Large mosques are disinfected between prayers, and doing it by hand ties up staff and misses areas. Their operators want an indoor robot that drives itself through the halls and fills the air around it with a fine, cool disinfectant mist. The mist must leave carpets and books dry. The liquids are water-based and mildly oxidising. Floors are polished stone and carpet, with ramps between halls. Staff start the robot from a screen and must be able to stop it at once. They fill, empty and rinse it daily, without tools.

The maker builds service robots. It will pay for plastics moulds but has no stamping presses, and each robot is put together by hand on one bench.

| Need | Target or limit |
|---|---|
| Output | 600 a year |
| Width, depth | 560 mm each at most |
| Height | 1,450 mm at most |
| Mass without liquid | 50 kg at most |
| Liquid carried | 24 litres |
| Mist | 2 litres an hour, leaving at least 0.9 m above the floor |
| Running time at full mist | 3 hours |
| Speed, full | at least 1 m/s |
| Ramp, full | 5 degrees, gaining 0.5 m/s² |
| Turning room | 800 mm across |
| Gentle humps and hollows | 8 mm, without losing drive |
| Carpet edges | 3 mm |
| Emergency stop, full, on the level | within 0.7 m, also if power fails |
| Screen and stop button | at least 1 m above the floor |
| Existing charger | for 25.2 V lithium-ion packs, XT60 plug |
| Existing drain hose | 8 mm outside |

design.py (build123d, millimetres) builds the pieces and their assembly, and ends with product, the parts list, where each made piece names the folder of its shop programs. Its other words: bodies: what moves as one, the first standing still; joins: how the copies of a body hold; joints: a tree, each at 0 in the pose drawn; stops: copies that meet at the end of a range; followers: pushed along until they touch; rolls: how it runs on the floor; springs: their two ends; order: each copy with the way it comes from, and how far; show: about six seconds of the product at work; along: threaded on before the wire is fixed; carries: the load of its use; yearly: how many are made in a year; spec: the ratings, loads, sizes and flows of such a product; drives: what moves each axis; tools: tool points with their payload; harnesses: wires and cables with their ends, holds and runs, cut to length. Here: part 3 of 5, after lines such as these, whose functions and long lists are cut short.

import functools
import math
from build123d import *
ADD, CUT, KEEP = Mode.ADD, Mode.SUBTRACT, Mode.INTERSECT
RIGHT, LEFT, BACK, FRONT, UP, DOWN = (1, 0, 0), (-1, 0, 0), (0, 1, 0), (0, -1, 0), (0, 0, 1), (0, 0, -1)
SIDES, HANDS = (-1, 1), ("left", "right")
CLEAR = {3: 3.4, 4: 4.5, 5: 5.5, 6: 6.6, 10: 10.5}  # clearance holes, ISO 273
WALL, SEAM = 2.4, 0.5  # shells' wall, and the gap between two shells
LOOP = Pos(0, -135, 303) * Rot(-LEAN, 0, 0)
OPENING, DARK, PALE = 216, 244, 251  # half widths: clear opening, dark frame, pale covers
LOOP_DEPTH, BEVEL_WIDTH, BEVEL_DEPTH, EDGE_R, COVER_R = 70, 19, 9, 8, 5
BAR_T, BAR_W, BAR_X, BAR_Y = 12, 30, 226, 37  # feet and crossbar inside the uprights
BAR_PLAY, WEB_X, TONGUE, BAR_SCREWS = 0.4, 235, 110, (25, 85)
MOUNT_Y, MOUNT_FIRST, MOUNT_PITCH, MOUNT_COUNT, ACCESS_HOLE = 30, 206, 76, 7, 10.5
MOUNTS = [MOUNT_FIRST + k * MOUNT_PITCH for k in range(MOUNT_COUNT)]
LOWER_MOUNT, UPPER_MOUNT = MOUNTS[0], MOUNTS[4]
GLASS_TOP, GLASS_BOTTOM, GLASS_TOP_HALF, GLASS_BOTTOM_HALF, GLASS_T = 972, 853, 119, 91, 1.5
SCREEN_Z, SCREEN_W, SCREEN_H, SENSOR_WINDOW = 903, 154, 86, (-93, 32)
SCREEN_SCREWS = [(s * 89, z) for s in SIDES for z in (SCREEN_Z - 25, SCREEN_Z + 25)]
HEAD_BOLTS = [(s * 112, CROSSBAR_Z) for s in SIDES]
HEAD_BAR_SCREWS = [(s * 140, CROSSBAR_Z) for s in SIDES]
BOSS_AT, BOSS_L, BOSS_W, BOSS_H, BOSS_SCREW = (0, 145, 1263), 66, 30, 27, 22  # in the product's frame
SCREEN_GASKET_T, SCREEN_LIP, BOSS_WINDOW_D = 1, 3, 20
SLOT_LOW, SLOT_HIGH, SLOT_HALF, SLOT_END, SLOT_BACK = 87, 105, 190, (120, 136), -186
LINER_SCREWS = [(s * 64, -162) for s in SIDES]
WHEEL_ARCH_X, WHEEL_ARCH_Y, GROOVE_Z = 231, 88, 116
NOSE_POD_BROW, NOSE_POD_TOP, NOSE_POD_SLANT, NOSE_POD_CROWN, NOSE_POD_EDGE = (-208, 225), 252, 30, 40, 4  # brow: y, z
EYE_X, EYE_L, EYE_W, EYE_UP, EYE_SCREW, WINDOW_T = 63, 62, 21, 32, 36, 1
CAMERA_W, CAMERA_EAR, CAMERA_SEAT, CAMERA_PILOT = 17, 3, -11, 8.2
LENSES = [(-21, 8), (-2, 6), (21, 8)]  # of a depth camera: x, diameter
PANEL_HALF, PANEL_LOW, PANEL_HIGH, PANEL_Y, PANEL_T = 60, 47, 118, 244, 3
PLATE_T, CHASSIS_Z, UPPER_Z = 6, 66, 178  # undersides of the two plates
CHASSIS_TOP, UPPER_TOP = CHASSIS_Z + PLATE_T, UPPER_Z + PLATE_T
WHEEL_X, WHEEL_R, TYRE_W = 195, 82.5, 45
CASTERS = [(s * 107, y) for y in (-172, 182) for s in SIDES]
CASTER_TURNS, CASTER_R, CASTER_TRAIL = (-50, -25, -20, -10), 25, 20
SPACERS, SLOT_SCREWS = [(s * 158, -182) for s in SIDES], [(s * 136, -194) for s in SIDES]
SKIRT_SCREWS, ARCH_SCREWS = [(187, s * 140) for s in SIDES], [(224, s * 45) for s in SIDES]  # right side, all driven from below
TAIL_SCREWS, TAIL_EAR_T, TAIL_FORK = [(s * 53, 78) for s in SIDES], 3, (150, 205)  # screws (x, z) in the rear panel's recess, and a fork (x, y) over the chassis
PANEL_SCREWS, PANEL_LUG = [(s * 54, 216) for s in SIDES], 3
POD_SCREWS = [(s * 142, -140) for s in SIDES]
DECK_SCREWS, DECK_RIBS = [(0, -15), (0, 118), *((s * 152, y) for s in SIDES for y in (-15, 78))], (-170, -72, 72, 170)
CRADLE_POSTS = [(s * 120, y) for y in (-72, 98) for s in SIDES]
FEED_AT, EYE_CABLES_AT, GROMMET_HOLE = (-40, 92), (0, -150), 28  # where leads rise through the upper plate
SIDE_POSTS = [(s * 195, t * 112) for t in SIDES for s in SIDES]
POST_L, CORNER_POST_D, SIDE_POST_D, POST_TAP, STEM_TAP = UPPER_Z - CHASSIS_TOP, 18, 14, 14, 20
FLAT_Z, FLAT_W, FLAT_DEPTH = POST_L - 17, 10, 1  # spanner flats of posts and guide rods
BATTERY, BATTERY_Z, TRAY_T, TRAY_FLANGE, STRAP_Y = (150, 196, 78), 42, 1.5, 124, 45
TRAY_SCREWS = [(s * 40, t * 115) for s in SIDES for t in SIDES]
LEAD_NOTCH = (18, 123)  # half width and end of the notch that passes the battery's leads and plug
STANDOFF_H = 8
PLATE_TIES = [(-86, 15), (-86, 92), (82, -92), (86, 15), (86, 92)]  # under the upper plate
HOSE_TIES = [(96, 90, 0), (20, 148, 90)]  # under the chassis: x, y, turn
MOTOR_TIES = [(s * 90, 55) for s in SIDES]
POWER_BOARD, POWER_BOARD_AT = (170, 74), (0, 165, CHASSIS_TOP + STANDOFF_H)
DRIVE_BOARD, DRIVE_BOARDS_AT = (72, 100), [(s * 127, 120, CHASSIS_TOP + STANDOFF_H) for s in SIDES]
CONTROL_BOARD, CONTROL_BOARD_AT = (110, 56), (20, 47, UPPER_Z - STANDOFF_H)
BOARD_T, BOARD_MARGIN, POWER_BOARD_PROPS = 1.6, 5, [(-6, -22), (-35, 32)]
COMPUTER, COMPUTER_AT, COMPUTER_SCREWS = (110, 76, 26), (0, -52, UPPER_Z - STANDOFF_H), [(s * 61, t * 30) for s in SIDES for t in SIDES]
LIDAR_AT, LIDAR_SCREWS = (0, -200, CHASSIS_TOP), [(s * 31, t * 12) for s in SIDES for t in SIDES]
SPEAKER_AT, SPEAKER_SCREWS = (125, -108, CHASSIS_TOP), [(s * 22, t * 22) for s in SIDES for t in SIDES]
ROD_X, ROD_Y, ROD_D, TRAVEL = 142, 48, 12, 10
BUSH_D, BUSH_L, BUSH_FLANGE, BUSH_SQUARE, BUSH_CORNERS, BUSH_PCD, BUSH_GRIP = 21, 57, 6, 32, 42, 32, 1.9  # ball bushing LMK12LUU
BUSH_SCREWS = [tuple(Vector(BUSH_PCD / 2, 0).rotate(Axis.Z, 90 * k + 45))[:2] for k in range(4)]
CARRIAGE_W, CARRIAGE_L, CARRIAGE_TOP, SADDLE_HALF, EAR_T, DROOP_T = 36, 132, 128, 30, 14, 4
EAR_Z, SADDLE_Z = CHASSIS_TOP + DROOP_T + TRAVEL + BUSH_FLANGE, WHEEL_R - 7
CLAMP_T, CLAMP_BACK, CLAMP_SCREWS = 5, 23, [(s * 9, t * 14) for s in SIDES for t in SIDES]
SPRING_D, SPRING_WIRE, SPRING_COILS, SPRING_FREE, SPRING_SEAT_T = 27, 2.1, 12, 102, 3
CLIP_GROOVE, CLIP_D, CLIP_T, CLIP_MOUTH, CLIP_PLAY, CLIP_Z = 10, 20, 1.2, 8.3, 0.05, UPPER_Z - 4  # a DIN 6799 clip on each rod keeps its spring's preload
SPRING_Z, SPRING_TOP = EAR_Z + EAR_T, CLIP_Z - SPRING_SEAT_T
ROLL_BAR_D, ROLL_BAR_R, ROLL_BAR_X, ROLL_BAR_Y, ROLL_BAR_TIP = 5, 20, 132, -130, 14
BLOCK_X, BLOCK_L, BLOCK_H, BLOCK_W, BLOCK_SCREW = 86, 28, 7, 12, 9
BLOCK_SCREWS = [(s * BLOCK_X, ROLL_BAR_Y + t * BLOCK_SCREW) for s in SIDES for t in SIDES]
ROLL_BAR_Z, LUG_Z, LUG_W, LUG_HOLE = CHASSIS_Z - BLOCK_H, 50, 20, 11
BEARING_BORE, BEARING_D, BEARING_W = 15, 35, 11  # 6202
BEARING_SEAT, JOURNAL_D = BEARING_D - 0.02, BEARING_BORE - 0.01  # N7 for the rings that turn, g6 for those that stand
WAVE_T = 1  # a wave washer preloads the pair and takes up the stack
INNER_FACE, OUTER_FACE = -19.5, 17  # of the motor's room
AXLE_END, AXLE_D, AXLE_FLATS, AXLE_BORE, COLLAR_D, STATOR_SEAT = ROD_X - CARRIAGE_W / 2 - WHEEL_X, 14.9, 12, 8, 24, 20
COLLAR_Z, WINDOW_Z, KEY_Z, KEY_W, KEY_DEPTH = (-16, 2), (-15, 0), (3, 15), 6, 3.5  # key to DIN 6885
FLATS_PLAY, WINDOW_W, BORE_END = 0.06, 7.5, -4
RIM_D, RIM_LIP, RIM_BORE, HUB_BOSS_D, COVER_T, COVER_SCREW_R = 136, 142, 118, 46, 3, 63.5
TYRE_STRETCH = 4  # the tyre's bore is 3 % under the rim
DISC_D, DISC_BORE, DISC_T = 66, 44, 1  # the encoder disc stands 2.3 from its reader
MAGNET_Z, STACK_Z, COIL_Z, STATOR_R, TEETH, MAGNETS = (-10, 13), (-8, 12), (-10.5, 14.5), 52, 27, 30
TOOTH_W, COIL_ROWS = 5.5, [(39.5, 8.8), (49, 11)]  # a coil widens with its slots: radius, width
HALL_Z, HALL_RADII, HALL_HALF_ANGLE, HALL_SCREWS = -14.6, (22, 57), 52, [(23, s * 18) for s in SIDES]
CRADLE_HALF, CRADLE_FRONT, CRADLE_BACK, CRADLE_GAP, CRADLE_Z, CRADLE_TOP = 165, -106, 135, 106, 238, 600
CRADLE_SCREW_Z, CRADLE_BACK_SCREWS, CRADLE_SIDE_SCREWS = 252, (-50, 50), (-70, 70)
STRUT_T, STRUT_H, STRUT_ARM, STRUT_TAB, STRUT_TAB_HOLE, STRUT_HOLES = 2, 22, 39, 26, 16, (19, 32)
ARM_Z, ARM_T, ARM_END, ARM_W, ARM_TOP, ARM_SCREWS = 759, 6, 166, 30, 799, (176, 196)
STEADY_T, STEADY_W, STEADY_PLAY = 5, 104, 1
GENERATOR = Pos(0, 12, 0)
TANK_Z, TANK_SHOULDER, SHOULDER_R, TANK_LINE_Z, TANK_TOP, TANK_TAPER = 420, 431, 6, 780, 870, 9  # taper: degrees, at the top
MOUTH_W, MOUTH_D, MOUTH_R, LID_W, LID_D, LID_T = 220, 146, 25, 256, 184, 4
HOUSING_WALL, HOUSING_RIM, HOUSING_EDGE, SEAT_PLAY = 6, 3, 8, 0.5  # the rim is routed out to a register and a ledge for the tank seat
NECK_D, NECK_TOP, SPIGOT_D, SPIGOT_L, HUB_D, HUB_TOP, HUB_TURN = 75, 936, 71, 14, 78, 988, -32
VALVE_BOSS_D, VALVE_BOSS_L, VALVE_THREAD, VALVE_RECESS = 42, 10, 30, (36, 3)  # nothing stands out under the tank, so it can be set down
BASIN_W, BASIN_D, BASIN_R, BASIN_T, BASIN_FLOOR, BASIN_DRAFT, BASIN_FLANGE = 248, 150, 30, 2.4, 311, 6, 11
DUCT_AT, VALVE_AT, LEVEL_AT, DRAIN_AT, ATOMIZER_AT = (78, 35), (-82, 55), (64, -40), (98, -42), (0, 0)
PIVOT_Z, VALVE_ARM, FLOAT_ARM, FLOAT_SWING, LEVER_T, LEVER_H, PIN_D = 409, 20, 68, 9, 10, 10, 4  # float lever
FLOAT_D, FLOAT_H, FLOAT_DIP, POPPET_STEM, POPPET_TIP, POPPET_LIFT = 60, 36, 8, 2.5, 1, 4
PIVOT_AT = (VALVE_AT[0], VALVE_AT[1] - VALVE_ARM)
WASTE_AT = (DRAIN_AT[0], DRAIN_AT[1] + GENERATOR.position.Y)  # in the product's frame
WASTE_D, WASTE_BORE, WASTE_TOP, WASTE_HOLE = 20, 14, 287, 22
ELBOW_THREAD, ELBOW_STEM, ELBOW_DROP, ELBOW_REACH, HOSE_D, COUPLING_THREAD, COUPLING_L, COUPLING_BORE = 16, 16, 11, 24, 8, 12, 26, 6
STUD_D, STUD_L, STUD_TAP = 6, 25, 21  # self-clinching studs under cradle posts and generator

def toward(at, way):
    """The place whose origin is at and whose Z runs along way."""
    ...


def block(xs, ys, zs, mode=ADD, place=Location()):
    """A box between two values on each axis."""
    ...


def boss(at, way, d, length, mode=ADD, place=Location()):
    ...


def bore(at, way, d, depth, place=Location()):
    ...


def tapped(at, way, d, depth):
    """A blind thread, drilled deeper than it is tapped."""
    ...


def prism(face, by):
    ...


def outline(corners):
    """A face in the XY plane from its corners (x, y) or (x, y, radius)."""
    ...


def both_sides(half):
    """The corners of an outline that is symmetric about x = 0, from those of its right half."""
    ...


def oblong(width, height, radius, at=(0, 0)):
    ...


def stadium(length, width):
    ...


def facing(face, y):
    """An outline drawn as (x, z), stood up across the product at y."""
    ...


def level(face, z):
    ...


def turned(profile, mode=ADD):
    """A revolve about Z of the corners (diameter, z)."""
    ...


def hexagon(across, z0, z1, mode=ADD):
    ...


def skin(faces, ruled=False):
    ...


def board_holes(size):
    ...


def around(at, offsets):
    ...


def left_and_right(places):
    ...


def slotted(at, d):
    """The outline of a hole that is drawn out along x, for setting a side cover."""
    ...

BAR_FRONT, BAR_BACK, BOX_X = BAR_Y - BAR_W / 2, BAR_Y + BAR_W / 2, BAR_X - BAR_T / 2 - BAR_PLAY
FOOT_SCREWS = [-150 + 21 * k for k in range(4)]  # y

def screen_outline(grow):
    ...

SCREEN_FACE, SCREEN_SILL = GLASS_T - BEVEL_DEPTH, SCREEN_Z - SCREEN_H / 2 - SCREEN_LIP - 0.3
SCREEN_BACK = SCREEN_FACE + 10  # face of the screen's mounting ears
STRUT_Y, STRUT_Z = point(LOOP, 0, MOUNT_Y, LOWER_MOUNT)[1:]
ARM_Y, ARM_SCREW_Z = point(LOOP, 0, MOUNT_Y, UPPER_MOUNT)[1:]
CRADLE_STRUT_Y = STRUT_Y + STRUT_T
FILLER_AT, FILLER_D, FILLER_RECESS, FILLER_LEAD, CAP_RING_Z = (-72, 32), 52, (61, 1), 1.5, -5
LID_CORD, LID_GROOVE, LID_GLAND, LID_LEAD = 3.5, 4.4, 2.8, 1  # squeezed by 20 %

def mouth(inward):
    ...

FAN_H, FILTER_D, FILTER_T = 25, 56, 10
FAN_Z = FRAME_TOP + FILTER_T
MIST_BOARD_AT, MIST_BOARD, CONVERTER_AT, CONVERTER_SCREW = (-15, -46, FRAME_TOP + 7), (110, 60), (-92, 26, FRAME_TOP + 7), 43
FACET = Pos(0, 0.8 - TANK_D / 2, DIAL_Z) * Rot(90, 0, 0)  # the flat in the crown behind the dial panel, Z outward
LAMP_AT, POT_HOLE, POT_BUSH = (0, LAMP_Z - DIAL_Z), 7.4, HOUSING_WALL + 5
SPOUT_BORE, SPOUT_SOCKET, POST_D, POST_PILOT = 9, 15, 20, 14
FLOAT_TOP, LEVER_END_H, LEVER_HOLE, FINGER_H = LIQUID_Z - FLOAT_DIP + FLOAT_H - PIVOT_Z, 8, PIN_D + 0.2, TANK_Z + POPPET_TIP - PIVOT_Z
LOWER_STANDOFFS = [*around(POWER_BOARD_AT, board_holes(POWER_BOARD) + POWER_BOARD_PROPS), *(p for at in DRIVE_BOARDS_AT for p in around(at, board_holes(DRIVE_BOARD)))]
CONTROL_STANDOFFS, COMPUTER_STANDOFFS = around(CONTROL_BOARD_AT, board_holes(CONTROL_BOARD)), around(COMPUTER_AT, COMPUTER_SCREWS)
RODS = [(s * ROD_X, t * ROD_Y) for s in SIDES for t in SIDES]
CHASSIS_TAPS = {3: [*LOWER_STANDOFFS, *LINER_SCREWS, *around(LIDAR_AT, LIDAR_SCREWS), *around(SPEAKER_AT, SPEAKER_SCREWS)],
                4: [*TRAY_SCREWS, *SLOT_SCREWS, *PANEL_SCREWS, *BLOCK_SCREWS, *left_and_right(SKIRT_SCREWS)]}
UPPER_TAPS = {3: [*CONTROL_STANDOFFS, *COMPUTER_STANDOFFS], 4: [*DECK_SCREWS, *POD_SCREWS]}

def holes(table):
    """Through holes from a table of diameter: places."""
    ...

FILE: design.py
def make_chassis_plate():
    """Of steel: only two narrow webs beside the battery join its ends."""
    well, lug, lead, saddle, arch_y = WHEEL_X - 31, ROLL_BAR_X - LUG_W / 2 - 4, ROD_X - CARRIAGE_W / 2 - 22, SADDLE_HALF + 4, WHEEL_ARCH_Y + 2
    half = [(45, -229, 150), (150, -209, 150), (214, -182, 20), (214, -arch_y, 4), (well, -arch_y, 6), (well, -saddle, 3), (lug, -saddle, 4), (lug, -12, 4), (lead, -12, 6), (lead, saddle, 6),
            (well, saddle, 3), (well, arch_y, 6), (well + 50, arch_y, 4), (214, 200, 20), (115, 236, 100), (45, 236, 3), (45, 208, 5)]
    x, y = BATTERY[0] / 2 + 3, BATTERY[1] / 2 + 4
    with BuildPart() as plate:
        extrude(outline(both_sides(half)), PLATE_T)
        extrude(outline(both_sides([(x, -y, 3), (x, y, 3), (LEAD_NOTCH[0], y, 4), (*LEAD_NOTCH, 8)])), PLATE_T, mode=CUT)
        holes({CLEAR[10]: CASTERS, CLEAR[6]: [*SIDE_POSTS, *RODS], CLEAR[4]: SPACERS, ELBOW_THREAD + 0.5: [WASTE_AT], 40: [SPEAKER_AT[:2]], **CHASSIS_TAPS})
    return plate.part


def make_upper_plate():
    with BuildPart() as plate:
        extrude(outline(both_sides([(100, -208, 80), (236, -163, 3), (236, 168, 12), (115, 215, 80)])), PLATE_T)
        extrude(oblong(110, 56, 12, (0, 166)), PLATE_T, UP, mode=CUT)  # over the power board's plugs
        extrude([slotted(at, CLEAR[4]) for at in left_and_right(ARCH_SCREWS)], PLATE_T, UP, mode=CUT)
        feet = [(s * BAR_X, y) for s in SIDES for y in FOOT_SCREWS]
        holes({CLEAR[6]: [*CASTERS, *SIDE_POSTS, *RODS, *feet], STUD_D: CRADLE_POSTS, WASTE_HOLE: [WASTE_AT], GROMMET_HOLE: [FEED_AT, EYE_CABLES_AT], **UPPER_TAPS})
    return plate.part


def round_post(d, lower_thread=6, lower_tap=POST_TAP):
    """Stands between the plates; a spanner holds it by two flats."""
    with BuildPart() as post:
        turned([(0, 0), (d - 1, 0), (d, 0.5), (d, POST_L - 0.5), (d - 1, POST_L), (0, POST_L)])
        tapped((0, 0, 0), UP, lower_thread, lower_tap)
        tapped((0, 0, POST_L), DOWN, 6, POST_TAP)
        for s in SIDES:
            block((s * (d / 2 - FLAT_DEPTH), s * d), (-d, d), (FLAT_Z - FLAT_W / 2, FLAT_Z + FLAT_W / 2), CUT)
    return post.part


def make_corner_post():
    """The caster's stem screws into its lower end."""
    return round_post(CORNER_POST_D, 10, STEM_TAP)


def make_side_post():
    return round_post(SIDE_POST_D)


CRADLE_POST_L, CRADLE_POST_AF = CRADLE_Z - UPPER_TOP, 17


def make_cradle_post():
    with BuildPart() as post:
        hexagon(CRADLE_POST_AF, 0, CRADLE_POST_L)
        tapped((0, 0, 0), UP, STUD_D, STUD_TAP)
        tapped((0, 0, CRADLE_POST_L), DOWN, 6, POST_TAP)
    return post.part


SPACER_D = 8


def make_slot_spacer():
    with BuildPart() as spacer:
        turned([(CLEAR[4], 0), (SPACER_D, 0), (SPACER_D, SLOT_HIGH - SLOT_LOW), (CLEAR[4], SLOT_HIGH - SLOT_LOW)])
    return spacer.part


TRAY_HALF, TRAY_DEPTH = BATTERY[1] / 2 + 3, CHASSIS_Z - BATTERY_Z


def make_battery_tray():
    """Its origin lies under the battery's middle."""
    t = TRAY_T
    with BuildPart() as tray:
        half = [(TRAY_HALF + t, -t, 2 * t), (TRAY_HALF + t, TRAY_DEPTH - t, t), (TRAY_FLANGE, TRAY_DEPTH - t), (TRAY_FLANGE, TRAY_DEPTH), (TRAY_HALF, TRAY_DEPTH, 2 * t), (TRAY_HALF, 0, t)]
        extrude(outline(both_sides(half)).moved(Location(Plane.YZ)), BATTERY[0] / 2, both=True)
        holes({CLEAR[4]: TRAY_SCREWS})
    return tray.part


# ---------------------------------------------------------------- suspension

ROD_GROOVE = (CLIP_Z - CHASSIS_TOP, CLIP_Z - CHASSIS_TOP + CLIP_T + CLIP_PLAY)


def make_guide_rod():
    """Its screws are tightened with the carriage on, which sets the two rods parallel."""
    low, high = ROD_GROOVE
    with BuildPart() as rod:
        add(round_post(ROD_D))
        turned([(CLIP_GROOVE, low), (ROD_D, low), (ROD_D, high), (CLIP_GROOVE, high)], CUT)
    return rod.part


CARRIAGE_H, CLAMP_TAP, BUFFER_TAP = CARRIAGE_TOP - SADDLE_Z, 18, 13
AXLE_SLOT = WHEEL_R + AXLE_D / 2 - SADDLE_Z  # less deep than the axle, so that the clamp squeezes
CLAMP_Z = WHEEL_R - AXLE_D / 2 - CLAMP_T
EAR_SCREWS = [at for s in SIDES for at in around((0, s * ROD_Y), BUSH_SCREWS)]


def make_carriage():
    """Its origin lies in the middle of its underside. The bushings' flanges lie under its ears, and the springs stand on them."""
    with BuildPart() as carriage:
        Box(CARRIAGE_W, 2 * SADDLE_HALF, CARRIAGE_H, align=(Align.CENTER, Align.CENTER, Align.MIN))
        extrude(level(oblong(CARRIAGE_W, CARRIAGE_L, 0), EAR_Z - SADDLE_Z), EAR_T)
        block((-CARRIAGE_W, CARRIAGE_W), (-AXLE_FLATS / 2, AXLE_FLATS / 2), (0, AXLE_SLOT), CUT)
        with Locations(*(toward((0, s * ROD_Y, EAR_Z - SADDLE_Z), DOWN) for s in SIDES)):
            CounterSinkHole(BUSH_D / 2, BUSH_D / 2 + 0.5, EAR_T, counter_sink_angle=90)
        holes({4: EAR_SCREWS})
        for x, y in CLAMP_SCREWS:
            tapped((x, y, 0), UP, 6, CLAMP_TAP)
        tapped((0, 0, CARRIAGE_H), DOWN, 6, BUFFER_TAP)
    return carriage.part


LUG_X = ROD_X - ROLL_BAR_X  # the lug has a hole for either side
LUG_HALF, LUG_END = LUG_X + LUG_W / 2, LUG_Z - LUG_W / 2 - CLAMP_Z
CLAMP_HALF, LUG_TOP = CARRIAGE_W / 2, LUG_END + LUG_W
LUG_EDGE = [(LUG_HALF, LUG_END), (LUG_HALF, LUG_TOP - (LUG_HALF - CLAMP_HALF)), (CLAMP_HALF, LUG_TOP)]  # x, z

def make_axle_clamp():
    """Flush with the carriage, so that the motor's cover turns clear of it. Its front end is bent down and widens to a lug for the anti-roll bar."""
    t = CLAMP_T
    with BuildPart() as clamp:
        side = outline([(CLAMP_BACK, 0), (CLAMP_BACK, t), (-SADDLE_HALF, t, 2 * t), (-SADDLE_HALF, LUG_END), (t - SADDLE_HALF, LUG_END), (t - SADDLE_HALF, 0, t)])
        extrude(side.moved(Location(Plane.YZ)), LUG_HALF, both=True)
        extrude(facing(outline(both_sides([*LUG_EDGE, (CLAMP_HALF, t)])), 0), SADDLE_HALF, both=True, mode=KEEP)
        holes({CLEAR[6]: CLAMP_SCREWS})
        for s in SIDES:
            bore((s * LUG_X, -SADDLE_HALF, LUG_Z - CLAMP_Z), BACK, LUG_HOLE, t)
    return clamp.part


ROLL_ARM = Vector(0, CLAMP_T / 2 - SADDLE_HALF - ROLL_BAR_Y, LUG_Z - ROLL_BAR_Z)  # from the blocks to the lugs
ROLL_BAR_REACH = round(ROLL_ARM.length) + ROLL_BAR_TIP


def make_anti_roll_bar():
    with BuildPart() as bar:
        with BuildLine():
            FilletPolyline((-ROLL_BAR_X, ROLL_BAR_REACH), (-ROLL_BAR_X, 0), (ROLL_BAR_X, 0), (ROLL_BAR_X, ROLL_BAR_REACH), radius=ROLL_BAR_R)
        with BuildSketch(Plane(origin=(-ROLL_BAR_X, ROLL_BAR_REACH, 0), z_dir=FRONT)):
            Circle(ROLL_BAR_D / 2)
        sweep()
    return bar.part


def make_bar_block():
    """Half a bearing of the anti-roll bar, about the bar's axis."""
    with BuildPart() as half:
        extrude(oblong(BLOCK_L, BLOCK_H, 0, (0, BLOCK_H / 2)), BLOCK_W)
        Hole(ROLL_BAR_D / 2 + 0.1)
        for s in SIDES:
            bore((s * BLOCK_SCREW, 0, BLOCK_W / 2), BACK, CLEAR[4], BLOCK_H)
    return half.part


SEAT_BORE, SEAT_SPIGOT, SEAT_LEAD = ROD_D + 0.2, 22, 2
SPRING_SEAT = [(SEAT_SPIGOT - 2, -8), (SEAT_SPIGOT, -6), (SEAT_SPIGOT, 0), (SPRING_D + 1, 0), (SPRING_D + 1, SPRING_SEAT_T)]


def make_spring_seat():
    with BuildPart() as seat:
        turned([(SEAT_BORE, SPRING_SEAT[0][1] + SEAT_LEAD), (SEAT_BORE + 2 * SEAT_LEAD, SPRING_SEAT[0][1]), *SPRING_SEAT, (SEAT_BORE, SPRING_SEAT_T)])
    return seat.part


def ring(outer, inner, high):
    with BuildPart() as part:
        with BuildSketch():
            Circle(outer / 2)
            Circle(inner / 2, mode=CUT)
        extrude(amount=high)
    return part.part


def make_spring():
    return ring(SPRING_D, SPRING_D - 2 * SPRING_WIRE, SPRING_TOP - SPRING_Z)


def make_droop_washer():
    return ring(24, ROD_D + 0.2, DROOP_T)


# ---------------------------------------------------------------- hub motor

FLATS_END, AXLE_TIP, AXLE_SHOULDER = AXLE_END + CARRIAGE_W, OUTER_FACE + BEARING_W, OUTER_FACE - WAVE_T
AXLE = [(AXLE_D - 1, AXLE_END), (AXLE_D, AXLE_END + 0.5), (AXLE_D, INNER_FACE - BEARING_W - 1), (JOURNAL_D, INNER_FACE - BEARING_W), (JOURNAL_D, INNER_FACE), (STATOR_SEAT, INNER_FACE),
        (STATOR_SEAT, COLLAR_Z[0] - 2), (COLLAR_D, COLLAR_Z[0]), (COLLAR_D, COLLAR_Z[1]), (STATOR_SEAT + 0.03, COLLAR_Z[1]), (STATOR_SEAT + 0.03, AXLE_SHOULDER - 0.5), (STATOR_SEAT - 1, AXLE_SHOULDER),
        (JOURNAL_D, AXLE_SHOULDER), (JOURNAL_D, AXLE_TIP - 0.5), (JOURNAL_D - 1, AXLE_TIP)]


def make_axle():
    with BuildPart() as axle:
        turned([(0, AXLE_END), *AXLE, (0, AXLE_TIP)])
        turned([(0, AXLE_END), (AXLE_BORE, AXLE_END), (AXLE_BORE, BORE_END), (0, BORE_END + 0.3 * AXLE_BORE)], CUT)
        for s in SIDES:  # flats, which run out at the cutter's radius
            flat = s * (AXLE_FLATS - FLATS_PLAY) / 2
            extrude(outline([(flat, AXLE_END), (flat, FLATS_END + 5, 5), (s * 15, FLATS_END + 5), (s * 15, AXLE_END)]).moved(Location(Plane.YZ)), 10, both=True, mode=CUT)
        for (z0, z1), width, floor in ((WINDOW_Z, WINDOW_W, 0), (KEY_Z, KEY_W, STATOR_SEAT / 2 - KEY_DEPTH)):  # cable window and keyway
            with BuildSketch(Plane.YZ.offset(floor)):
                with Locations((0, (z0 + z1) / 2)):
                    SlotOverall(z1 - z0, width, rotation=90)
            extrude(amount=COLLAR_D, mode=CUT)
    return axle.part


RIM_FACE = TYRE_W / 2
RIM_OUTSIDE = [(RIM_D - 1, -RIM_FACE), (RIM_D, 0.5 - RIM_FACE), (RIM_D, RIM_FACE - 3), (RIM_LIP, RIM_FACE - 3), (RIM_LIP, RIM_FACE), (HUB_BOSS_D + 8, RIM_FACE), (HUB_BOSS_D - 2, AXLE_TIP + 3)]
RIM_INSIDE = [(RIM_BORE + 1, -RIM_FACE), (RIM_BORE, 0.5 - RIM_FACE), (RIM_BORE, MAGNET_Z[1]), (RIM_BORE - 6, MAGNET_Z[1]), (RIM_BORE - 6, OUTER_FACE), (BEARING_D + 1, OUTER_FACE),
              (BEARING_SEAT, OUTER_FACE + 0.5), (BEARING_SEAT, AXLE_TIP), (30, AXLE_TIP), (30, AXLE_TIP + 1)]
COVER_SCREWS = [tuple(Vector(COVER_SCREW_R, 0).rotate(Axis.Z, 60 * k + 30))[:2] for k in range(6)]
COVER_TAP = 11


def make_rim():
    with BuildPart() as rim:
        turned([*RIM_OUTSIDE, (0, AXLE_TIP + 3), (0, AXLE_TIP + 1), *reversed(RIM_INSIDE)])
        for x, y in COVER_SCREWS:
            tapped((x, y, -RIM_FACE), UP, 4, COVER_TAP)
    return rim.part


COVER_BACK, COVER_END, PILOT_FACE = -RIM_FACE - COVER_T, INNER_FACE - BEARING_W - 2.5, INNER_FACE + DISC_T
DISC_PILOT = [(DISC_BORE - 0.65, PILOT_FACE), (DISC_BORE - 0.05, PILOT_FACE - 0.3), (DISC_BORE - 0.05, INNER_FACE)]  # centres the encoder disc
COVER_OUTSIDE = [(RIM_BORE - 1.05, INNER_FACE), (RIM_BORE - 0.05, INNER_FACE - 0.5), (RIM_BORE - 0.05, -RIM_FACE), (RIM_LIP, -RIM_FACE), (RIM_LIP, COVER_BACK), (HUB_BOSS_D + 4, COVER_BACK), (HUB_BOSS_D - 2, COVER_END)]
COVER_INSIDE = [(BEARING_D + 1, PILOT_FACE), (BEARING_SEAT, PILOT_FACE - 0.5), (BEARING_SEAT, INNER_FACE - BEARING_W), (30, INNER_FACE - BEARING_W), (30, COVER_END)]


def make_motor_cover():
    with BuildPart() as cover:
        turned([*DISC_PILOT, *COVER_OUTSIDE, *reversed(COVER_INSIDE)])
        for x, y in COVER_SCREWS:
            bore((x, y, COVER_BACK), UP, CLEAR[4], COVER_T)
    return cover.part


# ---------------------------------------------------------------- bare circuit boards

def bare_board(size, *props):
    with BuildPart() as board:
        with BuildSketch():
            RectangleRounded(*size, 2)
        extrude(amount=BOARD_T)
        holes({3.2: [*board_holes(size), *props]})
    return board.part


def make_power_board():
    return bare_board(POWER_BOARD, *POWER_BOARD_PROPS)


PHASE_SOCKET, PHASE_PEG = (15, -41.6), (4.1, -4.2)  # Molex Mega-Fit, and its locating peg


def make_drive_board():
    with BuildPart() as board:
        add(bare_board(DRIVE_BOARD))
        holes({1.8: around(PHASE_SOCKET, [PHASE_PEG])})
    return board.part


def make_control_board():
    return bare_board(CONTROL_BOARD)


def make_mist_board():
    return bare_board(MIST_BOARD)


def make_hall_board():
    with BuildPart() as board:
        with BuildSketch(Plane.XZ.rotated((0, 0, -HALL_HALF_ANGLE))):
            with Locations((HALL_RADII[0], 0)):
                Rectangle(HALL_RADII[1] - HALL_RADII[0], BOARD_T, align=Align.MIN)
        revolve(axis=Axis.Z, revolution_arc=2 * HALL_HALF_ANGLE)
        holes({3.2: HALL_SCREWS})
    return board.part


# ---------------------------------------------------------------- standard parts

HEADS = {"ISO7380": {3: (5.7, 1.65, 2), 4: (7.6, 2.2, 2.5), 5: (9.5, 2.75, 3), 6: (10.5, 3.3, 4)},  # diameter, height, key
         "ISO4762": {4: (7, 4, 3), 6: (10, 6, 5)}, "TAPPING": {2.9: (5.5, 2.4, 0), 3.5: (6.6, 2.9, 0)}}


def make_screw(standard, d, length):
    across, high, key = HEADS[standard][d]
    crown = {"ISO7380": [(1, 0.15), (0.9, 0.4), (0.7, 0.75), (0.48, 1)], "ISO4762": [(1, 0.9), (0.9, 1)], "TAPPING": [(1, 0.58), (0.66, 1)]}[standard]
    with BuildPart() as screw:
        tip = [(0.8 * d, -length), (d, 0.1 * d - length)] if key else [(0.2 * d, -length), (d, 0.8 * d - length)]
        turned([(0, -length), *tip, (d, 0), (across, 0), *((across * a, high * h) for a, h in crown), (0, high)])
        if key:
            hexagon(key, 0.45 * high, high, CUT)
        for turn in () if key else (0, 90):
            block((-0.45 * d, 0.45 * d), (-0.35, 0.35), (0.45 * high, high), CUT, Rot(0, 0, turn))
    return screw.part


def make_set_screw():
    with BuildPart() as screw:
        turned([(0, -12), (3.1, -12), (4, -11.5), (4, 0), (0, 0)])
        hexagon(2, -2, 0, CUT)
    return screw.part


def make_nut(d, across, high, collar=0):
    with BuildPart() as nut:
        hexagon(across, 0, high)
        if collar:
            turned([(0, high), (0.94 * across, high), (0.8 * across, high + collar), (0, high + collar)])
        Hole(d / 2)
    return nut.part


def make_clinch_nut():
    with BuildPart() as nut:
        turned([(5, -0.9), (6.4, -0.9), (6.4, 0), (8.7, 0), (8.7, 2), (5, 2)])
    return nut.part


def make_stud():
    with BuildPart() as stud:
        turned([(0, 0), (STUD_D, 0), (STUD_D, STUD_L - 0.6), (STUD_D - 1.2, STUD_L), (0, STUD_L)])
    return stud.part


def make_insert():
    with BuildPart() as insert:
        turned([(4, -8), (5, -8), (5, 0), (4, 0)])
    return insert.part


def make_standoff(d, across, high):
    with BuildPart() as standoff:
        hexagon(across, 0, high)
        boss((0, 0, 0), DOWN, d, 5.5)
        bore((0, 0, high), DOWN, d, 2 * d)
    return standoff.part


def make_clip():
    with BuildPart() as clip:
        with BuildSketch():
            Circle(CLIP_D / 2)
            Circle(CLIP_GROOVE / 2, mode=CUT)
            Polygon((0, -CLIP_MOUTH / 2), (CLIP_GROOVE / 2, -CLIP_MOUTH / 2), (CLIP_D / 2, -6), (CLIP_D / 2, 6), (CLIP_GROOVE / 2, CLIP_MOUTH / 2), (0, CLIP_MOUTH / 2), align=None, mode=CUT)
        extrude(amount=CLIP_T)
    return clip.part


def make_key():
    with BuildPart() as key:
        extrude(stadium(KEY_Z[1] - KEY_Z[0] - 0.2, KEY_W - 0.02), KEY_W)
    return key.part


def make_o_ring(bore_d, cord):
    with BuildPart() as seal:
        Torus((bore_d + cord) / 2, cord / 2)
    return seal.part


def make_lid_seal():
    """An O-ring, as it lies round the lid's rim."""
    path = mouth(LID_GLAND / 2).outer_wire()
    with BuildPart() as seal:
        with BuildSketch(Plane(origin=path @ 0, z_dir=path % 0)):
            Circle(LID_CORD / 2)
        sweep(path=path)
    return seal.part


def make_gland():
    with BuildPart() as gland:
        turned([(0, -13), (16, -13), (16, 0), (15.2, 0), (15.2, 5.5), (21.3, 5.5), (21.2, 19), (15.2, 25), (0, 25)])
        hexagon(19, 0, 3.5)
        Hole(4)
    return gland.part


def make_grommet(hole, bore_d, panel, lip=4):
    with BuildPart() as grommet:
        turned([(bore_d, -2), (hole + 4, -2), (hole + 4, 0), (hole, 0), (hole, panel), (hole + lip, panel), (hole + lip, panel + 2), (bore_d, panel + 2)])
    return grommet.part


def make_tie_mount():
    with BuildPart() as mount:
        block((-9.5, 9.5), (-9.5, 9.5), (0, 1.5))
        block((-5, 5), (-3, 3), (1.5, 4))
        block((-2.5, 2.5), (-3, 3), (1.5, 3), CUT)
    return mount.part


def make_lamp():
    with BuildPart() as lamp:
        turned([(0, 0), (5.8, 0), (5.8, 1), (5, 1), (5, 6.1), (3.6, 7.9), (0, 8.6)])
        block((-1.5, 1.5), (-0.25, 0.25), (-4, 0))
    return lamp.part


# ---------------------------------------------------------------- bought units

def make_stator_core():
    """Teeth and yoke are a stack of insulated electrical steel, 0.35 thick."""
    with BuildPart() as core:
        turned([(STATOR_SEAT, COLLAR_Z[1]), (34, COLLAR_Z[1]), (34, 8), (70, 8), (70, STACK_Z[0]), (78, STACK_Z[0]), (78, STACK_Z[1]), (34, STACK_Z[1]), (34, 16), (STATOR_SEAT, 16)])
        with BuildSketch(Plane.XY.offset(STACK_Z[0])):
            with PolarLocations(44, TEETH):
                Rectangle(12, TOOTH_W)
            with PolarLocations(51, TEETH):
                Rectangle(3, 9.6)
            Circle(STATOR_R, mode=KEEP)
        extrude(amount=STACK_Z[1] - STACK_Z[0])
        block((0, STATOR_SEAT / 2 + 2.8), (-KEY_W / 2, KEY_W / 2), (0, 20), CUT)
        with PolarLocations(26, 3, 108, 216):
            Hole(6.5)
        for x, y in HALL_SCREWS:
            boss((x, y, HALL_Z + BOARD_T), UP, 6, 22)
            bore((x, y, HALL_Z + BOARD_T), UP, 3, 7)
    return core.part


def make_stator_winding():
    with BuildPart() as winding:
        coil = skin([oblong(width, COIL_Z[1] - COIL_Z[0], 3.5, (0, sum(COIL_Z) / 2)).moved(Location(Plane.YZ.offset(radius))) for radius, width in COIL_ROWS], True)
        tooth = prism(oblong(TOOTH_W, STACK_Z[1] - STACK_Z[0], 0, (0, sum(STACK_Z) / 2)).moved(Location(Plane.YZ)), (STATOR_R, 0, 0))
        with PolarLocations(0, TEETH):
            add(coil - tooth)
        turned([(74, COIL_Z[0] + 0.3), (82, COIL_Z[0] + 0.3), (82, STACK_Z[0] - 0.3), (74, STACK_Z[0] - 0.3)])
    return winding.part


def make_magnet_ring():
    with BuildPart() as rotor:
        with BuildSketch(Plane.XY.offset(MAGNET_Z[0])):
            Circle(RIM_BORE / 2 - 0.04)
            Circle(STATOR_R + 3, mode=CUT)
            with PolarLocations(STATOR_R + 2.5, MAGNETS):
                Rectangle(4, 10)
        extrude(amount=MAGNET_Z[1] - MAGNET_Z[0])
    return rotor.part


def make_axle_seal():
    with BuildPart() as seal:
        turned([(4.8, -2), (11, -2), (11, 0), (AXLE_BORE + 0.8, 0), (AXLE_BORE + 0.8, 6), (AXLE_BORE - 1, 8), (4.8, 8)])
    return seal.part


def make_tyre():
    seat, lip = (RIM_D - TYRE_STRETCH) / 2, (RIM_LIP - TYRE_STRETCH) / 2
    with BuildPart() as tyre:
        with BuildSketch(Plane.XZ):
            with BuildLine():
                Polyline((WHEEL_R - 6, -RIM_FACE), (seat, -RIM_FACE), (seat, RIM_FACE - 3), (lip, RIM_FACE - 3), (lip, RIM_FACE), (WHEEL_R - 6, RIM_FACE))
                Line((WHEEL_R, -8), (WHEEL_R, 8))
                for s in SIDES:
                    TangentArc((WHEEL_R, s * 8), (WHEEL_R - 6, s * RIM_FACE), tangent=(0, s))
            make_face()
        revolve(axis=Axis.Z)
    return tyre.part


CASTER_DROP = CHASSIS_Z - CASTER_R


def make_caster_stem():
    with BuildPart() as stem:
        turned([(0, -13), (12, -13), (12, -8.5), (32, -8.5), (30, -7), (10, -7), (10, 19), (8, 20), (0, 20)])
        hexagon(14, -7, 0)
    return stem.part


def make_caster_fork():
    with BuildPart() as fork:
        turned([(12.1, -8.55), (34, -8.55), (36, -10), (36, -14), (0, -14), (0, -13.05), (12.1, -13.05)])
        cheek = outline([(-12, -13.5), (13, -13.5), (CASTER_TRAIL + 10, -CASTER_DROP - 7, 6), (CASTER_TRAIL - 5, -CASTER_DROP - 7, 6)])
        for x in (-12.5, 10.5):
            add(prism(cheek.moved(Location(Plane.YZ.offset(x))), (2, 0, 0)))
        boss((-14, CASTER_TRAIL, -CASTER_DROP), RIGHT, 6, 28)
        for s in SIDES:  # the axle's heads
            add(Solid.make_cone(5.5, 3.5, 2.5, Plane(origin=(s * 12.5, CASTER_TRAIL, -CASTER_DROP), z_dir=(s, 0, 0))))
    return fork.part


def make_caster_wheel():
    with BuildPart() as wheel:
        half = [(6.1, 10.3), (14, 10.3), (16, 5), (32, 5), (36, 9), (2 * CASTER_R, 9)]
        turned([*half, *((d, -z) for d, z in reversed(half))])
        fillet(wheel.edges().filter_by(GeomType.CIRCLE).group_by(SortBy.RADIUS)[-1], 5)
    return wheel.part


def make_bush():
    """A long flanged ball bushing; its origin lies on top of the flange."""
    with BuildPart() as bush:
        with BuildSketch():
            Circle(BUSH_CORNERS / 2)
            Rectangle(BUSH_SQUARE, BUSH_SQUARE, mode=KEEP)
        extrude(amount=-BUSH_FLANGE)
        boss((0, 0, 0), UP, BUSH_D - 0.02, BUSH_L - BUSH_FLANGE)
        holes({ROD_D + 0.04: [(0, 0)], CLEAR[4]: BUSH_SCREWS})
        for at in BUSH_SCREWS:
            bore((*at, -BUSH_GRIP), DOWN, 7.5, BUSH_FLANGE)
    return bush.part


def make_buffer():
    high = UPPER_Z - TRAVEL - CARRIAGE_TOP
    with BuildPart() as buffer:
        turned([(0, -10), (6, -10), (6, 0), (25, 0), (25, 3), (20, high), (0, high)])
    return buffer.part


def make_battery():
    with BuildPart() as pack:
        Box(*BATTERY, align=(Align.CENTER, Align.CENTER, Align.MIN))
        fillet(pack.edges(), 4)
    return pack.part


def make_strap():
    with BuildPart() as strap:
        for t, mode in ((1.2, ADD), (0, CUT)):
            loop = outline(both_sides([(BATTERY[0] / 2 + t, -TRAY_T - t, t), (BATTERY[0] / 2 + t, BATTERY[2] + t, 4 + t)]))
            extrude(facing(loop, 0), 12.5, both=True, mode=mode)
    return strap.part


PORT_Z = 18
PORTS = {"left eye": ((18, -38), FRONT, "USB-A"), "right eye": ((-18, -38), FRONT, "USB-A"), "lidar": ((-43, -38), FRONT, "JST GH 4"), "aerial": ((43, -38), FRONT, "SMA"),
         "ceiling": ((55, -8), RIGHT, "USB-A"), "screen": ((-55, -8), LEFT, "USB-C"), "supply": ((-42, 38), BACK, "JST XH 2"), "serial": ((25, 38), BACK, "JST PH 4")}
SOCKETS = {"USB-A": (13, 6, 12), "USB-C": (9, 3.4, 7), "JST GH 4": (6.6, 4.4, 3), "SMA": (6.4, 6.4, 4), "JST XH 2": (7.6, 6, 5), "JST PH 4": (10, 4.8, 5)}  # wide, high, deep


def make_computer():
    with BuildPart() as computer:
        extrude(oblong(*COMPUTER[:2], 4), COMPUTER[2])
        for x, y in COMPUTER_SCREWS:
            extrude(oblong(14, 10, 2, (x - math.copysign(2, x), y)), 1.5)
        holes({CLEAR[3]: COMPUTER_SCREWS})
        with Locations((0, 0, COMPUTER[2] + 3)):
            with GridLocations(6, 0, 17, 1):
                Box(1.5, 68, 6)
        block((-21, 21), (-21, 21), (COMPUTER[2], COMPUTER[2] + 9))
        turned([(16, COMPUTER[2] + 2), (38, COMPUTER[2] + 2), (38, COMPUTER[2] + 9), (16, COMPUTER[2] + 9)], CUT)
        for at, way, plug in PORTS.values():
            wide, high, deep = SOCKETS[plug]
            block((-high / 2, high / 2), (-wide / 2, wide / 2), (-deep, 0), CUT, Location(Plane(origin=(*at, PORT_Z), x_dir=UP, z_dir=way)))
    return computer.part


def make_lidar():
    with BuildPart() as lidar:
        extrude(oblong(54, 54, 12), 14)
        extrude(oblong(70, 34, 4), 2)
        boss((0, 0, 14), UP, 48, 15)
        fillet(lidar.edges().group_by(Axis.Z)[-1], 5)
        holes({CLEAR[3]: LIDAR_SCREWS})
        block((-3.3, 3.3), (24, 27), (5.8, 10.2), CUT)
    return lidar.part


def make_speaker():
    with BuildPart() as speaker:
        extrude(oblong(53, 53, 5), 2)
        turned([(0, 2), (48, 2), (30, 13), (32, 13), (32, 22), (0, 22)])
        turned([(0, 0), (42, 0), (14, 9), (0, 7)], CUT)
        holes({CLEAR[3]: SPEAKER_SCREWS})
    return speaker.part


def make_depth_camera():
    """Its origin lies in the pod's slanted face."""
    with BuildPart() as camera:
        extrude(level(stadium(EYE_L, CAMERA_W), -13), 10)
        extrude(level(oblong(2 * EYE_SCREW + 8, 8, 3, (0, CAMERA_EAR)), -13), 2)
        holes({3.2: [(s * EYE_SCREW, CAMERA_EAR) for s in SIDES]})
        extrude(level(stadium(EYE_L - 4.6, CAMERA_W - 4.6), -3), 3 - WINDOW_T)
        for x, d in LENSES:
            boss((x, 0, 0), DOWN, d, WINDOW_T)
            bore((x, 0, 0), DOWN, d - 2, WINDOW_T / 2)
    return camera.part


def make_ceiling_camera():
    """Its origin lies under the top boss."""
    with BuildPart() as camera:
        extrude(level(oblong(2 * BOSS_SCREW + 9, 14, 3), -WALL - 1.5), 1.5)
        extrude(level(oblong(28, 22, 2), -WALL - 11), 11)
        boss((0, 0, -WALL), UP, 14, BOSS_H + WALL - WINDOW_T - 0.5)
        bore((0, 0, BOSS_H), DOWN, 10, WINDOW_T + 2)
        holes({3.2: [(s * BOSS_SCREW, 0) for s in SIDES]})
    return camera.part


def make_screen_panel():
    with BuildPart() as panel:
        extrude(facing(screen_outline(0), -BEVEL_DEPTH), GLASS_T + SCREEN_GASKET_T, BACK)
        extrude(facing(screen_outline(SCREEN_LIP), SCREEN_FACE + SCREEN_GASKET_T), 4.5 - SCREEN_GASKET_T, BACK)  # lip under the border
    return panel.part


SCREEN_PORT = (35, SCREEN_BACK + 8, 12)


def make_screen_case():
    with BuildPart() as case:
        block((-82, 82), (SCREEN_FACE + 4.5, SCREEN_BACK + 1), (-45.5, 50))
        block((-45, SCREEN_PORT[0]), (SCREEN_BACK + 1, SCREEN_BACK + 13), (-22, 30))
        block((SCREEN_PORT[0] - 7, SCREEN_PORT[0]), (SCREEN_PORT[1] - 1.7, SCREEN_PORT[1] + 1.7), (SCREEN_PORT[2] - 4.5, SCREEN_PORT[2] + 4.5), CUT)
        for x, z in SCREEN_SCREWS:
            block((math.copysign(80, x), x + math.copysign(4, x)), (SCREEN_BACK, SCREEN_BACK + 1), (z - SCREEN_Z - 5, z - SCREEN_Z + 5))
            bore((x, SCREEN_BACK, z - SCREEN_Z), BACK, 3.2, 1)
    return case.part


def fitting(profile):
    """A round panel part: the panel's face is z = 0, and the body lies below."""
    with BuildPart() as part:
        turned([(0, profile[0][1]), *profile, (0, profile[-1][1])])
    return part.part


BUTTON_STROKE = 2.5


def make_stop_switch():
    return fitting([(15, -24), (15, -12), (16, -12), (16, 0), (24, 0), (24, 1), (10.1, 1), (10.1, -10)])


def make_stop_button():
    with BuildPart() as button:
        turned([(0, -6), (10, -6), (10, 1 + BUTTON_STROKE), (44, 1 + BUTTON_STROKE), (44, 6), (0, 6)])
        with BuildSketch(Plane.XZ):
            with Locations((0, 6)):
                Ellipse(22, 9)
                Rectangle(22, 9, align=Align.MIN, mode=KEEP)
        revolve(axis=Axis.Z)
    return button.part


def make_power_switch():
    return fitting([(20, -26), (20, -12), (22, -12), (22, 0), (31, 0), (30, 2), (14.1, 2), (14.1, -10)])


def make_power_button():
    return fitting([(14, -6), (14, 2 + BUTTON_STROKE), (27, 2 + BUTTON_STROKE), (27, 7), (22, 9)])


def make_key_switch():
    return fitting([(15, -24), (15, -12), (16, -12), (16, 0), (20, 0), (18, 2.5), (8, 2.5), (8, 3.5)])


def make_charge_lamp():
    return fitting([(8, -14), (8, 0), (11, 0), (10, 2), (6, 3.5)])


def make_charge_socket():
    with BuildPart() as socket:
        extrude(stadium(34, 16), 2.5)
        extrude(oblong(16, 8.6, 1), -14)
        extrude(level(oblong(13.5, 6.5, 1), -5), 7.5, mode=CUT)
        for s in SIDES:
            boss((s * 3.6, 0, -5), UP, 3.5, 6.5)
        holes({3.2: [(s * 12.5, 0) for s in SIDES]})
    return socket.part


def make_pad(length, width, thickness):
    with BuildPart() as pad:
        extrude(oblong(length, width, 1), thickness)
    return pad.part


def make_potentiometer():
    with BuildPart() as body:
        turned([(0, -9), (17, -9), (17, 0), (7, 0), (7, POT_BUSH), (6.05, POT_BUSH), (6.05, -4), (0, -4)])
        block((-8.5, -7.3), (-1.2, 1.2), (-1, 1.8))
        block((-7.5, 7.5), (-13, -6), (-3, -1.5))
    return body.part


def make_potentiometer_shaft():
    with BuildPart() as shaft:
        turned([(0, -4), (5.97, -4), (5.97, POT_BUSH + 7.5), (5, POT_BUSH + 8), (0, POT_BUSH + 8)])
        block((-3, 3), (-3, -1.5), (POT_BUSH + 1, POT_BUSH + 8), CUT)
    return shaft.part


def make_fan():
    with BuildPart() as fan:
        extrude(oblong(60, 60, 5), FAN_H)
        Hole(28.5)
        boss((0, 0, 0), UP, 26, FAN_H - 2)
        for k in range(7):
            block((12, 27.2), (-0.5, 0.5), (-8, 8), ADD, Rot(0, 0, k * 360 / 7) * Pos(0, 0, 14) * Rot(40, 0, 0))
        for turn in (45, 135):
            block((-30, 30), (-1.5, 1.5), (0, 3), ADD, Rot(0, 0, turn))
        with GridLocations(50, 50, 2, 2):
            Hole(2.15)
    return fan.part


def make_converter():
    with BuildPart() as converter:
        extrude(oblong(56, 74, 3), 24)
        extrude(oblong(20, 2 * CONVERTER_SCREW + 10, 4), 2)
        with Locations((0, 0, 27)):
            with GridLocations(6, 0, 9, 1):
                Box(2, 70, 6)
        holes({4: [(0, s * CONVERTER_SCREW) for s in SIDES]})
    return converter.part


ATOMIZER_H, DISCS = 26, [(x, y) for x in (-17, 17) for y in (-34, 0, 34)]


def make_atomizer():
    with BuildPart() as atomizer:
        extrude(oblong(72, 108, 10), ATOMIZER_H)
        fillet(atomizer.edges().group_by(Axis.Z)[-1], 2)
        boss((0, 0, 0), DOWN, 12, 12)
        for x, y in DISCS:
            boss((x, y, ATOMIZER_H), UP, 26, 1)
            bore((x, y, ATOMIZER_H + 1), DOWN, 20, 4)
    return atomizer.part


VALVE_PORT, POPPET_T = (0, -3.2), 2


def make_tank_valve():
    """Its origin lies in the tank's underside. The lever's finger enters its hexagon socket; the poppet's spring lies in the cage above the seat."""
    (recess, seat), top = VALVE_RECESS, VALVE_BOSS_L + POPPET_T + POPPET_LIFT
    with BuildPart() as valve:
        turned([(0, 0.5), (recess - 1, 0.5), (recess - 1, seat), (VALVE_THREAD, seat), (VALVE_THREAD, VALVE_BOSS_L), (22, VALVE_BOSS_L), (22, top + 2), (10, top + 2), (10, top + 12), (0, top + 12)])
        hexagon(22, 0, VALVE_BOSS_L - 2, CUT)
        block((-7, 7), (-11, 11), (VALVE_BOSS_L, top), CUT)
        bore((0, 0, 0), UP, POPPET_STEM + 0.1, top + 10)
        bore((*VALVE_PORT, 0), UP, 3.2, VALVE_BOSS_L)
    return valve.part


STRAINER_H = 20


def make_strainer():
    with BuildPart() as strainer:
        turned([(21.9, 0), (26, 0), (26, STRAINER_H), (0, STRAINER_H), (0, STRAINER_H - 1.5), (24, STRAINER_H - 1.5), (24, 2), (21.9, 2)])
        for turn in (0, 60, 120):
            block((-4, 4), (-14, 14), (3, STRAINER_H - 3), CUT, Rot(0, 0, turn))
    return strainer.part


def make_drain_elbow():
    """Its origin lies under the chassis plate."""
    with BuildPart() as elbow:
        turned([(0, -ELBOW_DROP - 7.5), (ELBOW_THREAD, -ELBOW_DROP - 7.5), (ELBOW_THREAD, ELBOW_STEM - 1), (ELBOW_THREAD - 2, ELBOW_STEM), (0, ELBOW_STEM)])
        hexagon(22, -4, 0)
        boss((0, 0, -ELBOW_DROP), BACK, 13, ELBOW_REACH)
        bore((0, 0, ELBOW_STEM), DOWN, SPOUT_BORE, ELBOW_STEM + ELBOW_DROP + 4.5)
        bore((0, 0, -ELBOW_DROP), BACK, HOSE_D, ELBOW_REACH)
    return elbow.part


def make_drain_coupling():
    """The overflow's outlet, with a socket for a drain hose. Its duckbill holds the fan's air and the mist in, and opens under 100 mm of liquid."""
    with BuildPart() as coupling:
        extrude(oblong(26, 16, 4), 2)
        boss((0, 0, 0), DOWN, COUPLING_THREAD, 12)
        boss((0, 0, 0), DOWN, COUPLING_THREAD - 1.5, COUPLING_L)
        bore((0, 0, 2), DOWN, HOSE_D, 10)
        bore((0, 0, -COUPLING_L), UP, HOSE_D, 12)
        bore((0, 0, 0), DOWN, COUPLING_BORE, COUPLING_L)
    return coupling.part


def make_socket_cap():
    """Stretched over the charging socket's flange."""
    with BuildPart() as cap:
        extrude(stadium(37, 21), 7)
        fillet(cap.edges().group_by(Axis.Z)[-1], 2.5)
        extrude(level(oblong(10, 6, 2, (17, 4)), 2), 1.5)
        extrude(stadium(33.6, 15.6), 5.3, mode=CUT)
    return cap.part


def make_poppet():
    seat = VALVE_BOSS_L
    return fitting([(POPPET_STEM, POPPET_TIP), (POPPET_STEM, seat), (11, seat), (11, seat + POPPET_T), (POPPET_STEM, seat + POPPET_T), (POPPET_STEM, seat + 11)])


def make_float():
    with BuildPart() as body:
        boss((0, 0, 0), DOWN, FLOAT_D, FLOAT_H)
        fillet(body.edges().filter_by(GeomType.CIRCLE), 5)
        bore((0, 0, 0), DOWN, 4, 10)
    return body.part


def make_level_switch():
    """Two floats on one stem, each with its own contact: one closes 45 over the basin's floor and lets the atomizer run, the other at 70 and only reports."""
    return fitting([(8, -12), (8, 0), (16, 0), (16, 4), (7, 4), *(at for z in (32, 62) for at in ((7, z), (22, z), (22, z + 18), (7, z + 18))), (7, 86), (12, 86), (12, 88)])


def make_bumper_pad(d, high):
    return fitting([(0.84 * d, -high), (d, 0)])


# ---------------------------------------------------------------- places

HUBS = [Location(Plane(origin=(s * WHEEL_X, 0, WHEEL_R), x_dir=UP, z_dir=(s, 0, 0))) for s in SIDES]
CARRIAGES = [Pos(s * ROD_X, 0, SADDLE_Z) for s in SIDES]
ROLL_BAR = Pos(0, ROLL_BAR_Y, ROLL_BAR_Z) * Rot(math.degrees(math.atan2(ROLL_ARM.Z, ROLL_ARM.Y)), 0, 0)
BAR_BLOCKS = [Location(Plane(origin=(s * BLOCK_X - t * BLOCK_W / 2, ROLL_BAR_Y, ROLL_BAR_Z), x_dir=BACK, z_dir=(t, 0, 0))) for t in (1, -1) for s in SIDES]
BEARINGS = [hub * Pos(0, 0, z) for hub in HUBS for z in (INNER_FACE - BEARING_W, OUTER_FACE)]
FORKS = [Pos(x, y, CHASSIS_Z) * Rot(0, 0, turn) for (x, y), turn in zip(CASTERS, CASTER_TURNS)]
CASTER_WHEELS = [fork * Pos(0, CASTER_TRAIL, -CASTER_DROP) * Rot(0, 90, 0) for fork in FORKS]
ANGLES = [Pos(s * x, y - STRUT_TAB_HOLE, STRUT_Z) * Rot(0, 90 + turn * s * 90, 0) for x, y, turn in ((OPENING, STRUT_Y, 1), (CRADLE_HALF, CRADLE_STRUT_Y, -1)) for s in SIDES]
ARMS = [Pos(s * OPENING, ARM_Y, ARM_Z) * Rot(0, 0, 90 + s * 90) for s in SIDES]

PLUGS = [LOOP * Pos(s * OPENING, MOUNT_Y, z) * Rot(0, -s * 90, 0) for s in SIDES for z in MOUNTS if z not in (LOWER_MOUNT, UPPER_MOUNT)]
SCREEN = LOOP * Pos(0, 0, SCREEN_Z)
FASCIA = GENERATOR * FACET
POT, DIAL, LAMP = FASCIA * Pos(0, 0, -HOUSING_WALL), FASCIA * Pos(0, 0, 3.1), FASCIA * Pos(*LAMP_AT, -1)
OUTLET = GENERATOR * Pos(0, 0, NECK_TOP) * Rot(0, 0, HUB_TURN)
VALVE, LEVEL, ATOMIZER = GENERATOR * Pos(*VALVE_AT, TANK_Z), GENERATOR * Pos(*LEVEL_AT, BASIN_FLOOR), GENERATOR * Pos(*ATOMIZER_AT, BASIN_FLOOR)
PIVOT, STANDPIPE = GENERATOR * Pos(*PIVOT_AT, PIVOT_Z), GENERATOR * Pos(*DRAIN_AT, BASIN_FLOOR)
LEVER = PIVOT * Rot(FLOAT_SWING, 0, 0)  # in the dry basin it lies on its stop and holds the valve open
FLOAT = LEVER * Pos(0, -FLOAT_ARM, FLOAT_TOP)
FAN, CONVERTER = GENERATOR * Pos(*DUCT_AT, FAN_Z), GENERATOR * Pos(*CONVERTER_AT)
LIGHT_BARS = [Pos(s * 222, 122, UPPER_Z) * Rot(180, 0, 90) for s in SIDES]
AERIAL = Pos(-55, -138, NOSE_POD_TOP - WALL) * Rot(180, 0, 0)
FILLER_CAP = GENERATOR * Pos(*FILLER_AT, TANK_TOP + LID_T - FILLER_RECESS[1])
WASHER_T = 1.6
CHANNEL_Y, CHANNEL_TIES = 50, (130, 465, 800)
TIE_MOUNTS = [*(LOOP * Pos(s * WEB_X, CHANNEL_Y, z) * Rot(0, s * 90, 0) for s in SIDES for z in CHANNEL_TIES), *(Pos(*at, CHASSIS_TOP) * Rot(0, 0, 90) for at in MOTOR_TIES),
              *(Pos(*at, UPPER_Z) * Rot(180, 0, 90) for at in PLATE_TIES), *(Pos(x, y, CHASSIS_Z) * Rot(180, 0, 90 - turn) for x, y, turn in HOSE_TIES)]
FACE_DOWN, ELBOW = Rot(0, 180, 0), Pos(*WASTE_AT, CHASSIS_Z)


def on_panel(at, depth=0):
    """A place on the rear panel, Z outward."""
    return Pos(at[0], PANEL_Y - depth, at[1]) * Rot(-90, 0, 0)


def standing(places, z, way=UP, frame=Location()):
    return [frame * toward((x, y, z), way) for x, y in places]


STRUT_BOLTS = [(s * (CRADLE_HALF + x), STRUT_Y - STRUT_TAB_HOLE, STRUT_Z) for s in SIDES for x in STRUT_HOLES]
# Screws by standard, diameter and length, and for each use their places. Threads in metal without a lock nut, caster stems too, take medium threadlocker.
SCREWS = {
    ("ISO7380", 3, 6): {
        "left hall": standing(HALL_SCREWS, HALL_Z, DOWN, HUBS[0]), "right hall": standing(HALL_SCREWS, HALL_Z, DOWN, HUBS[1]),
        "lower boards": standing(LOWER_STANDOFFS, CHASSIS_TOP + STANDOFF_H + BOARD_T), "control board": standing(CONTROL_STANDOFFS, CONTROL_BOARD_AT[2] - BOARD_T, DOWN),
        "computer": standing(COMPUTER_STANDOFFS, COMPUTER_AT[2] - 1.5, DOWN),
        "lidar and speaker": standing([*LINER_SCREWS, *around(LIDAR_AT, LIDAR_SCREWS), *around(SPEAKER_AT, SPEAKER_SCREWS)], CHASSIS_TOP + 2),
        "cradle back": [toward((x, CRADLE_BACK, CRADLE_SCREW_Z), BACK) for x in CRADLE_BACK_SCREWS],
        "cradle left": [toward((-CRADLE_HALF, y, CRADLE_SCREW_Z), LEFT) for y in CRADLE_SIDE_SCREWS],
        "cradle right": [toward((CRADLE_HALF, y, CRADLE_SCREW_Z), RIGHT) for y in CRADLE_SIDE_SCREWS]},
    ("ISO7380", 4, 8): {"tray": standing(TRAY_SCREWS, CHASSIS_Z - TRAY_T, DOWN)},
    ("ISO7380", 4, 10): {
        "deck": standing(DECK_SCREWS, UPPER_TOP + 3), "pod": standing(POD_SCREWS, UPPER_TOP + 3), "panel": standing(PANEL_SCREWS, CHASSIS_TOP + PANEL_LUG),
        "skirts": standing(left_and_right(SKIRT_SCREWS), CHASSIS_Z - 3, DOWN), "tail": [on_panel(at, -TAIL_EAR_T) for at in TAIL_SCREWS],
        "head bar": [LOOP * toward((x, BAR_BACK + 3, z), BACK) for x, z in HEAD_BAR_SCREWS],
        "struts": [toward(at, FRONT) for at in STRUT_BOLTS],
        "steadies": standing([(s * x, ARM_Y) for s in SIDES for x in ARM_SCREWS], ARM_Z + ARM_T + STEADY_T)},
    ("ISO7380", 4, 12): {
        "left cover": standing(COVER_SCREWS, COVER_BACK, DOWN, HUBS[0]), "right cover": standing(COVER_SCREWS, COVER_BACK, DOWN, HUBS[1]),
        "arches": standing(left_and_right(ARCH_SCREWS), UPPER_Z, DOWN)},
    ("ISO7380", 4, 16): {"float": [FLOAT * Pos(0, 0, LEVER_END_H)]},
    ("ISO7380", 4, 20): {"bar blocks": standing(BLOCK_SCREWS, ROLL_BAR_Z - BLOCK_H, DOWN), "slot": standing(SLOT_SCREWS, SLOT_LOW)},
    ("ISO4762", 4, 12): {f"{hand} bushes": standing(around((s * ROD_X, 0), EAR_SCREWS), EAR_Z - BUSH_GRIP, DOWN) for s, hand in zip(SIDES, HANDS)},
    ("ISO4762", 4, 40): {"head bolts": [LOOP * toward((x, BAR_BACK + 3, z), BACK) for x, z in HEAD_BOLTS]},
    ("ISO4762", 4, 45): {"nose": standing(SPACERS, CHASSIS_Z, DOWN)},
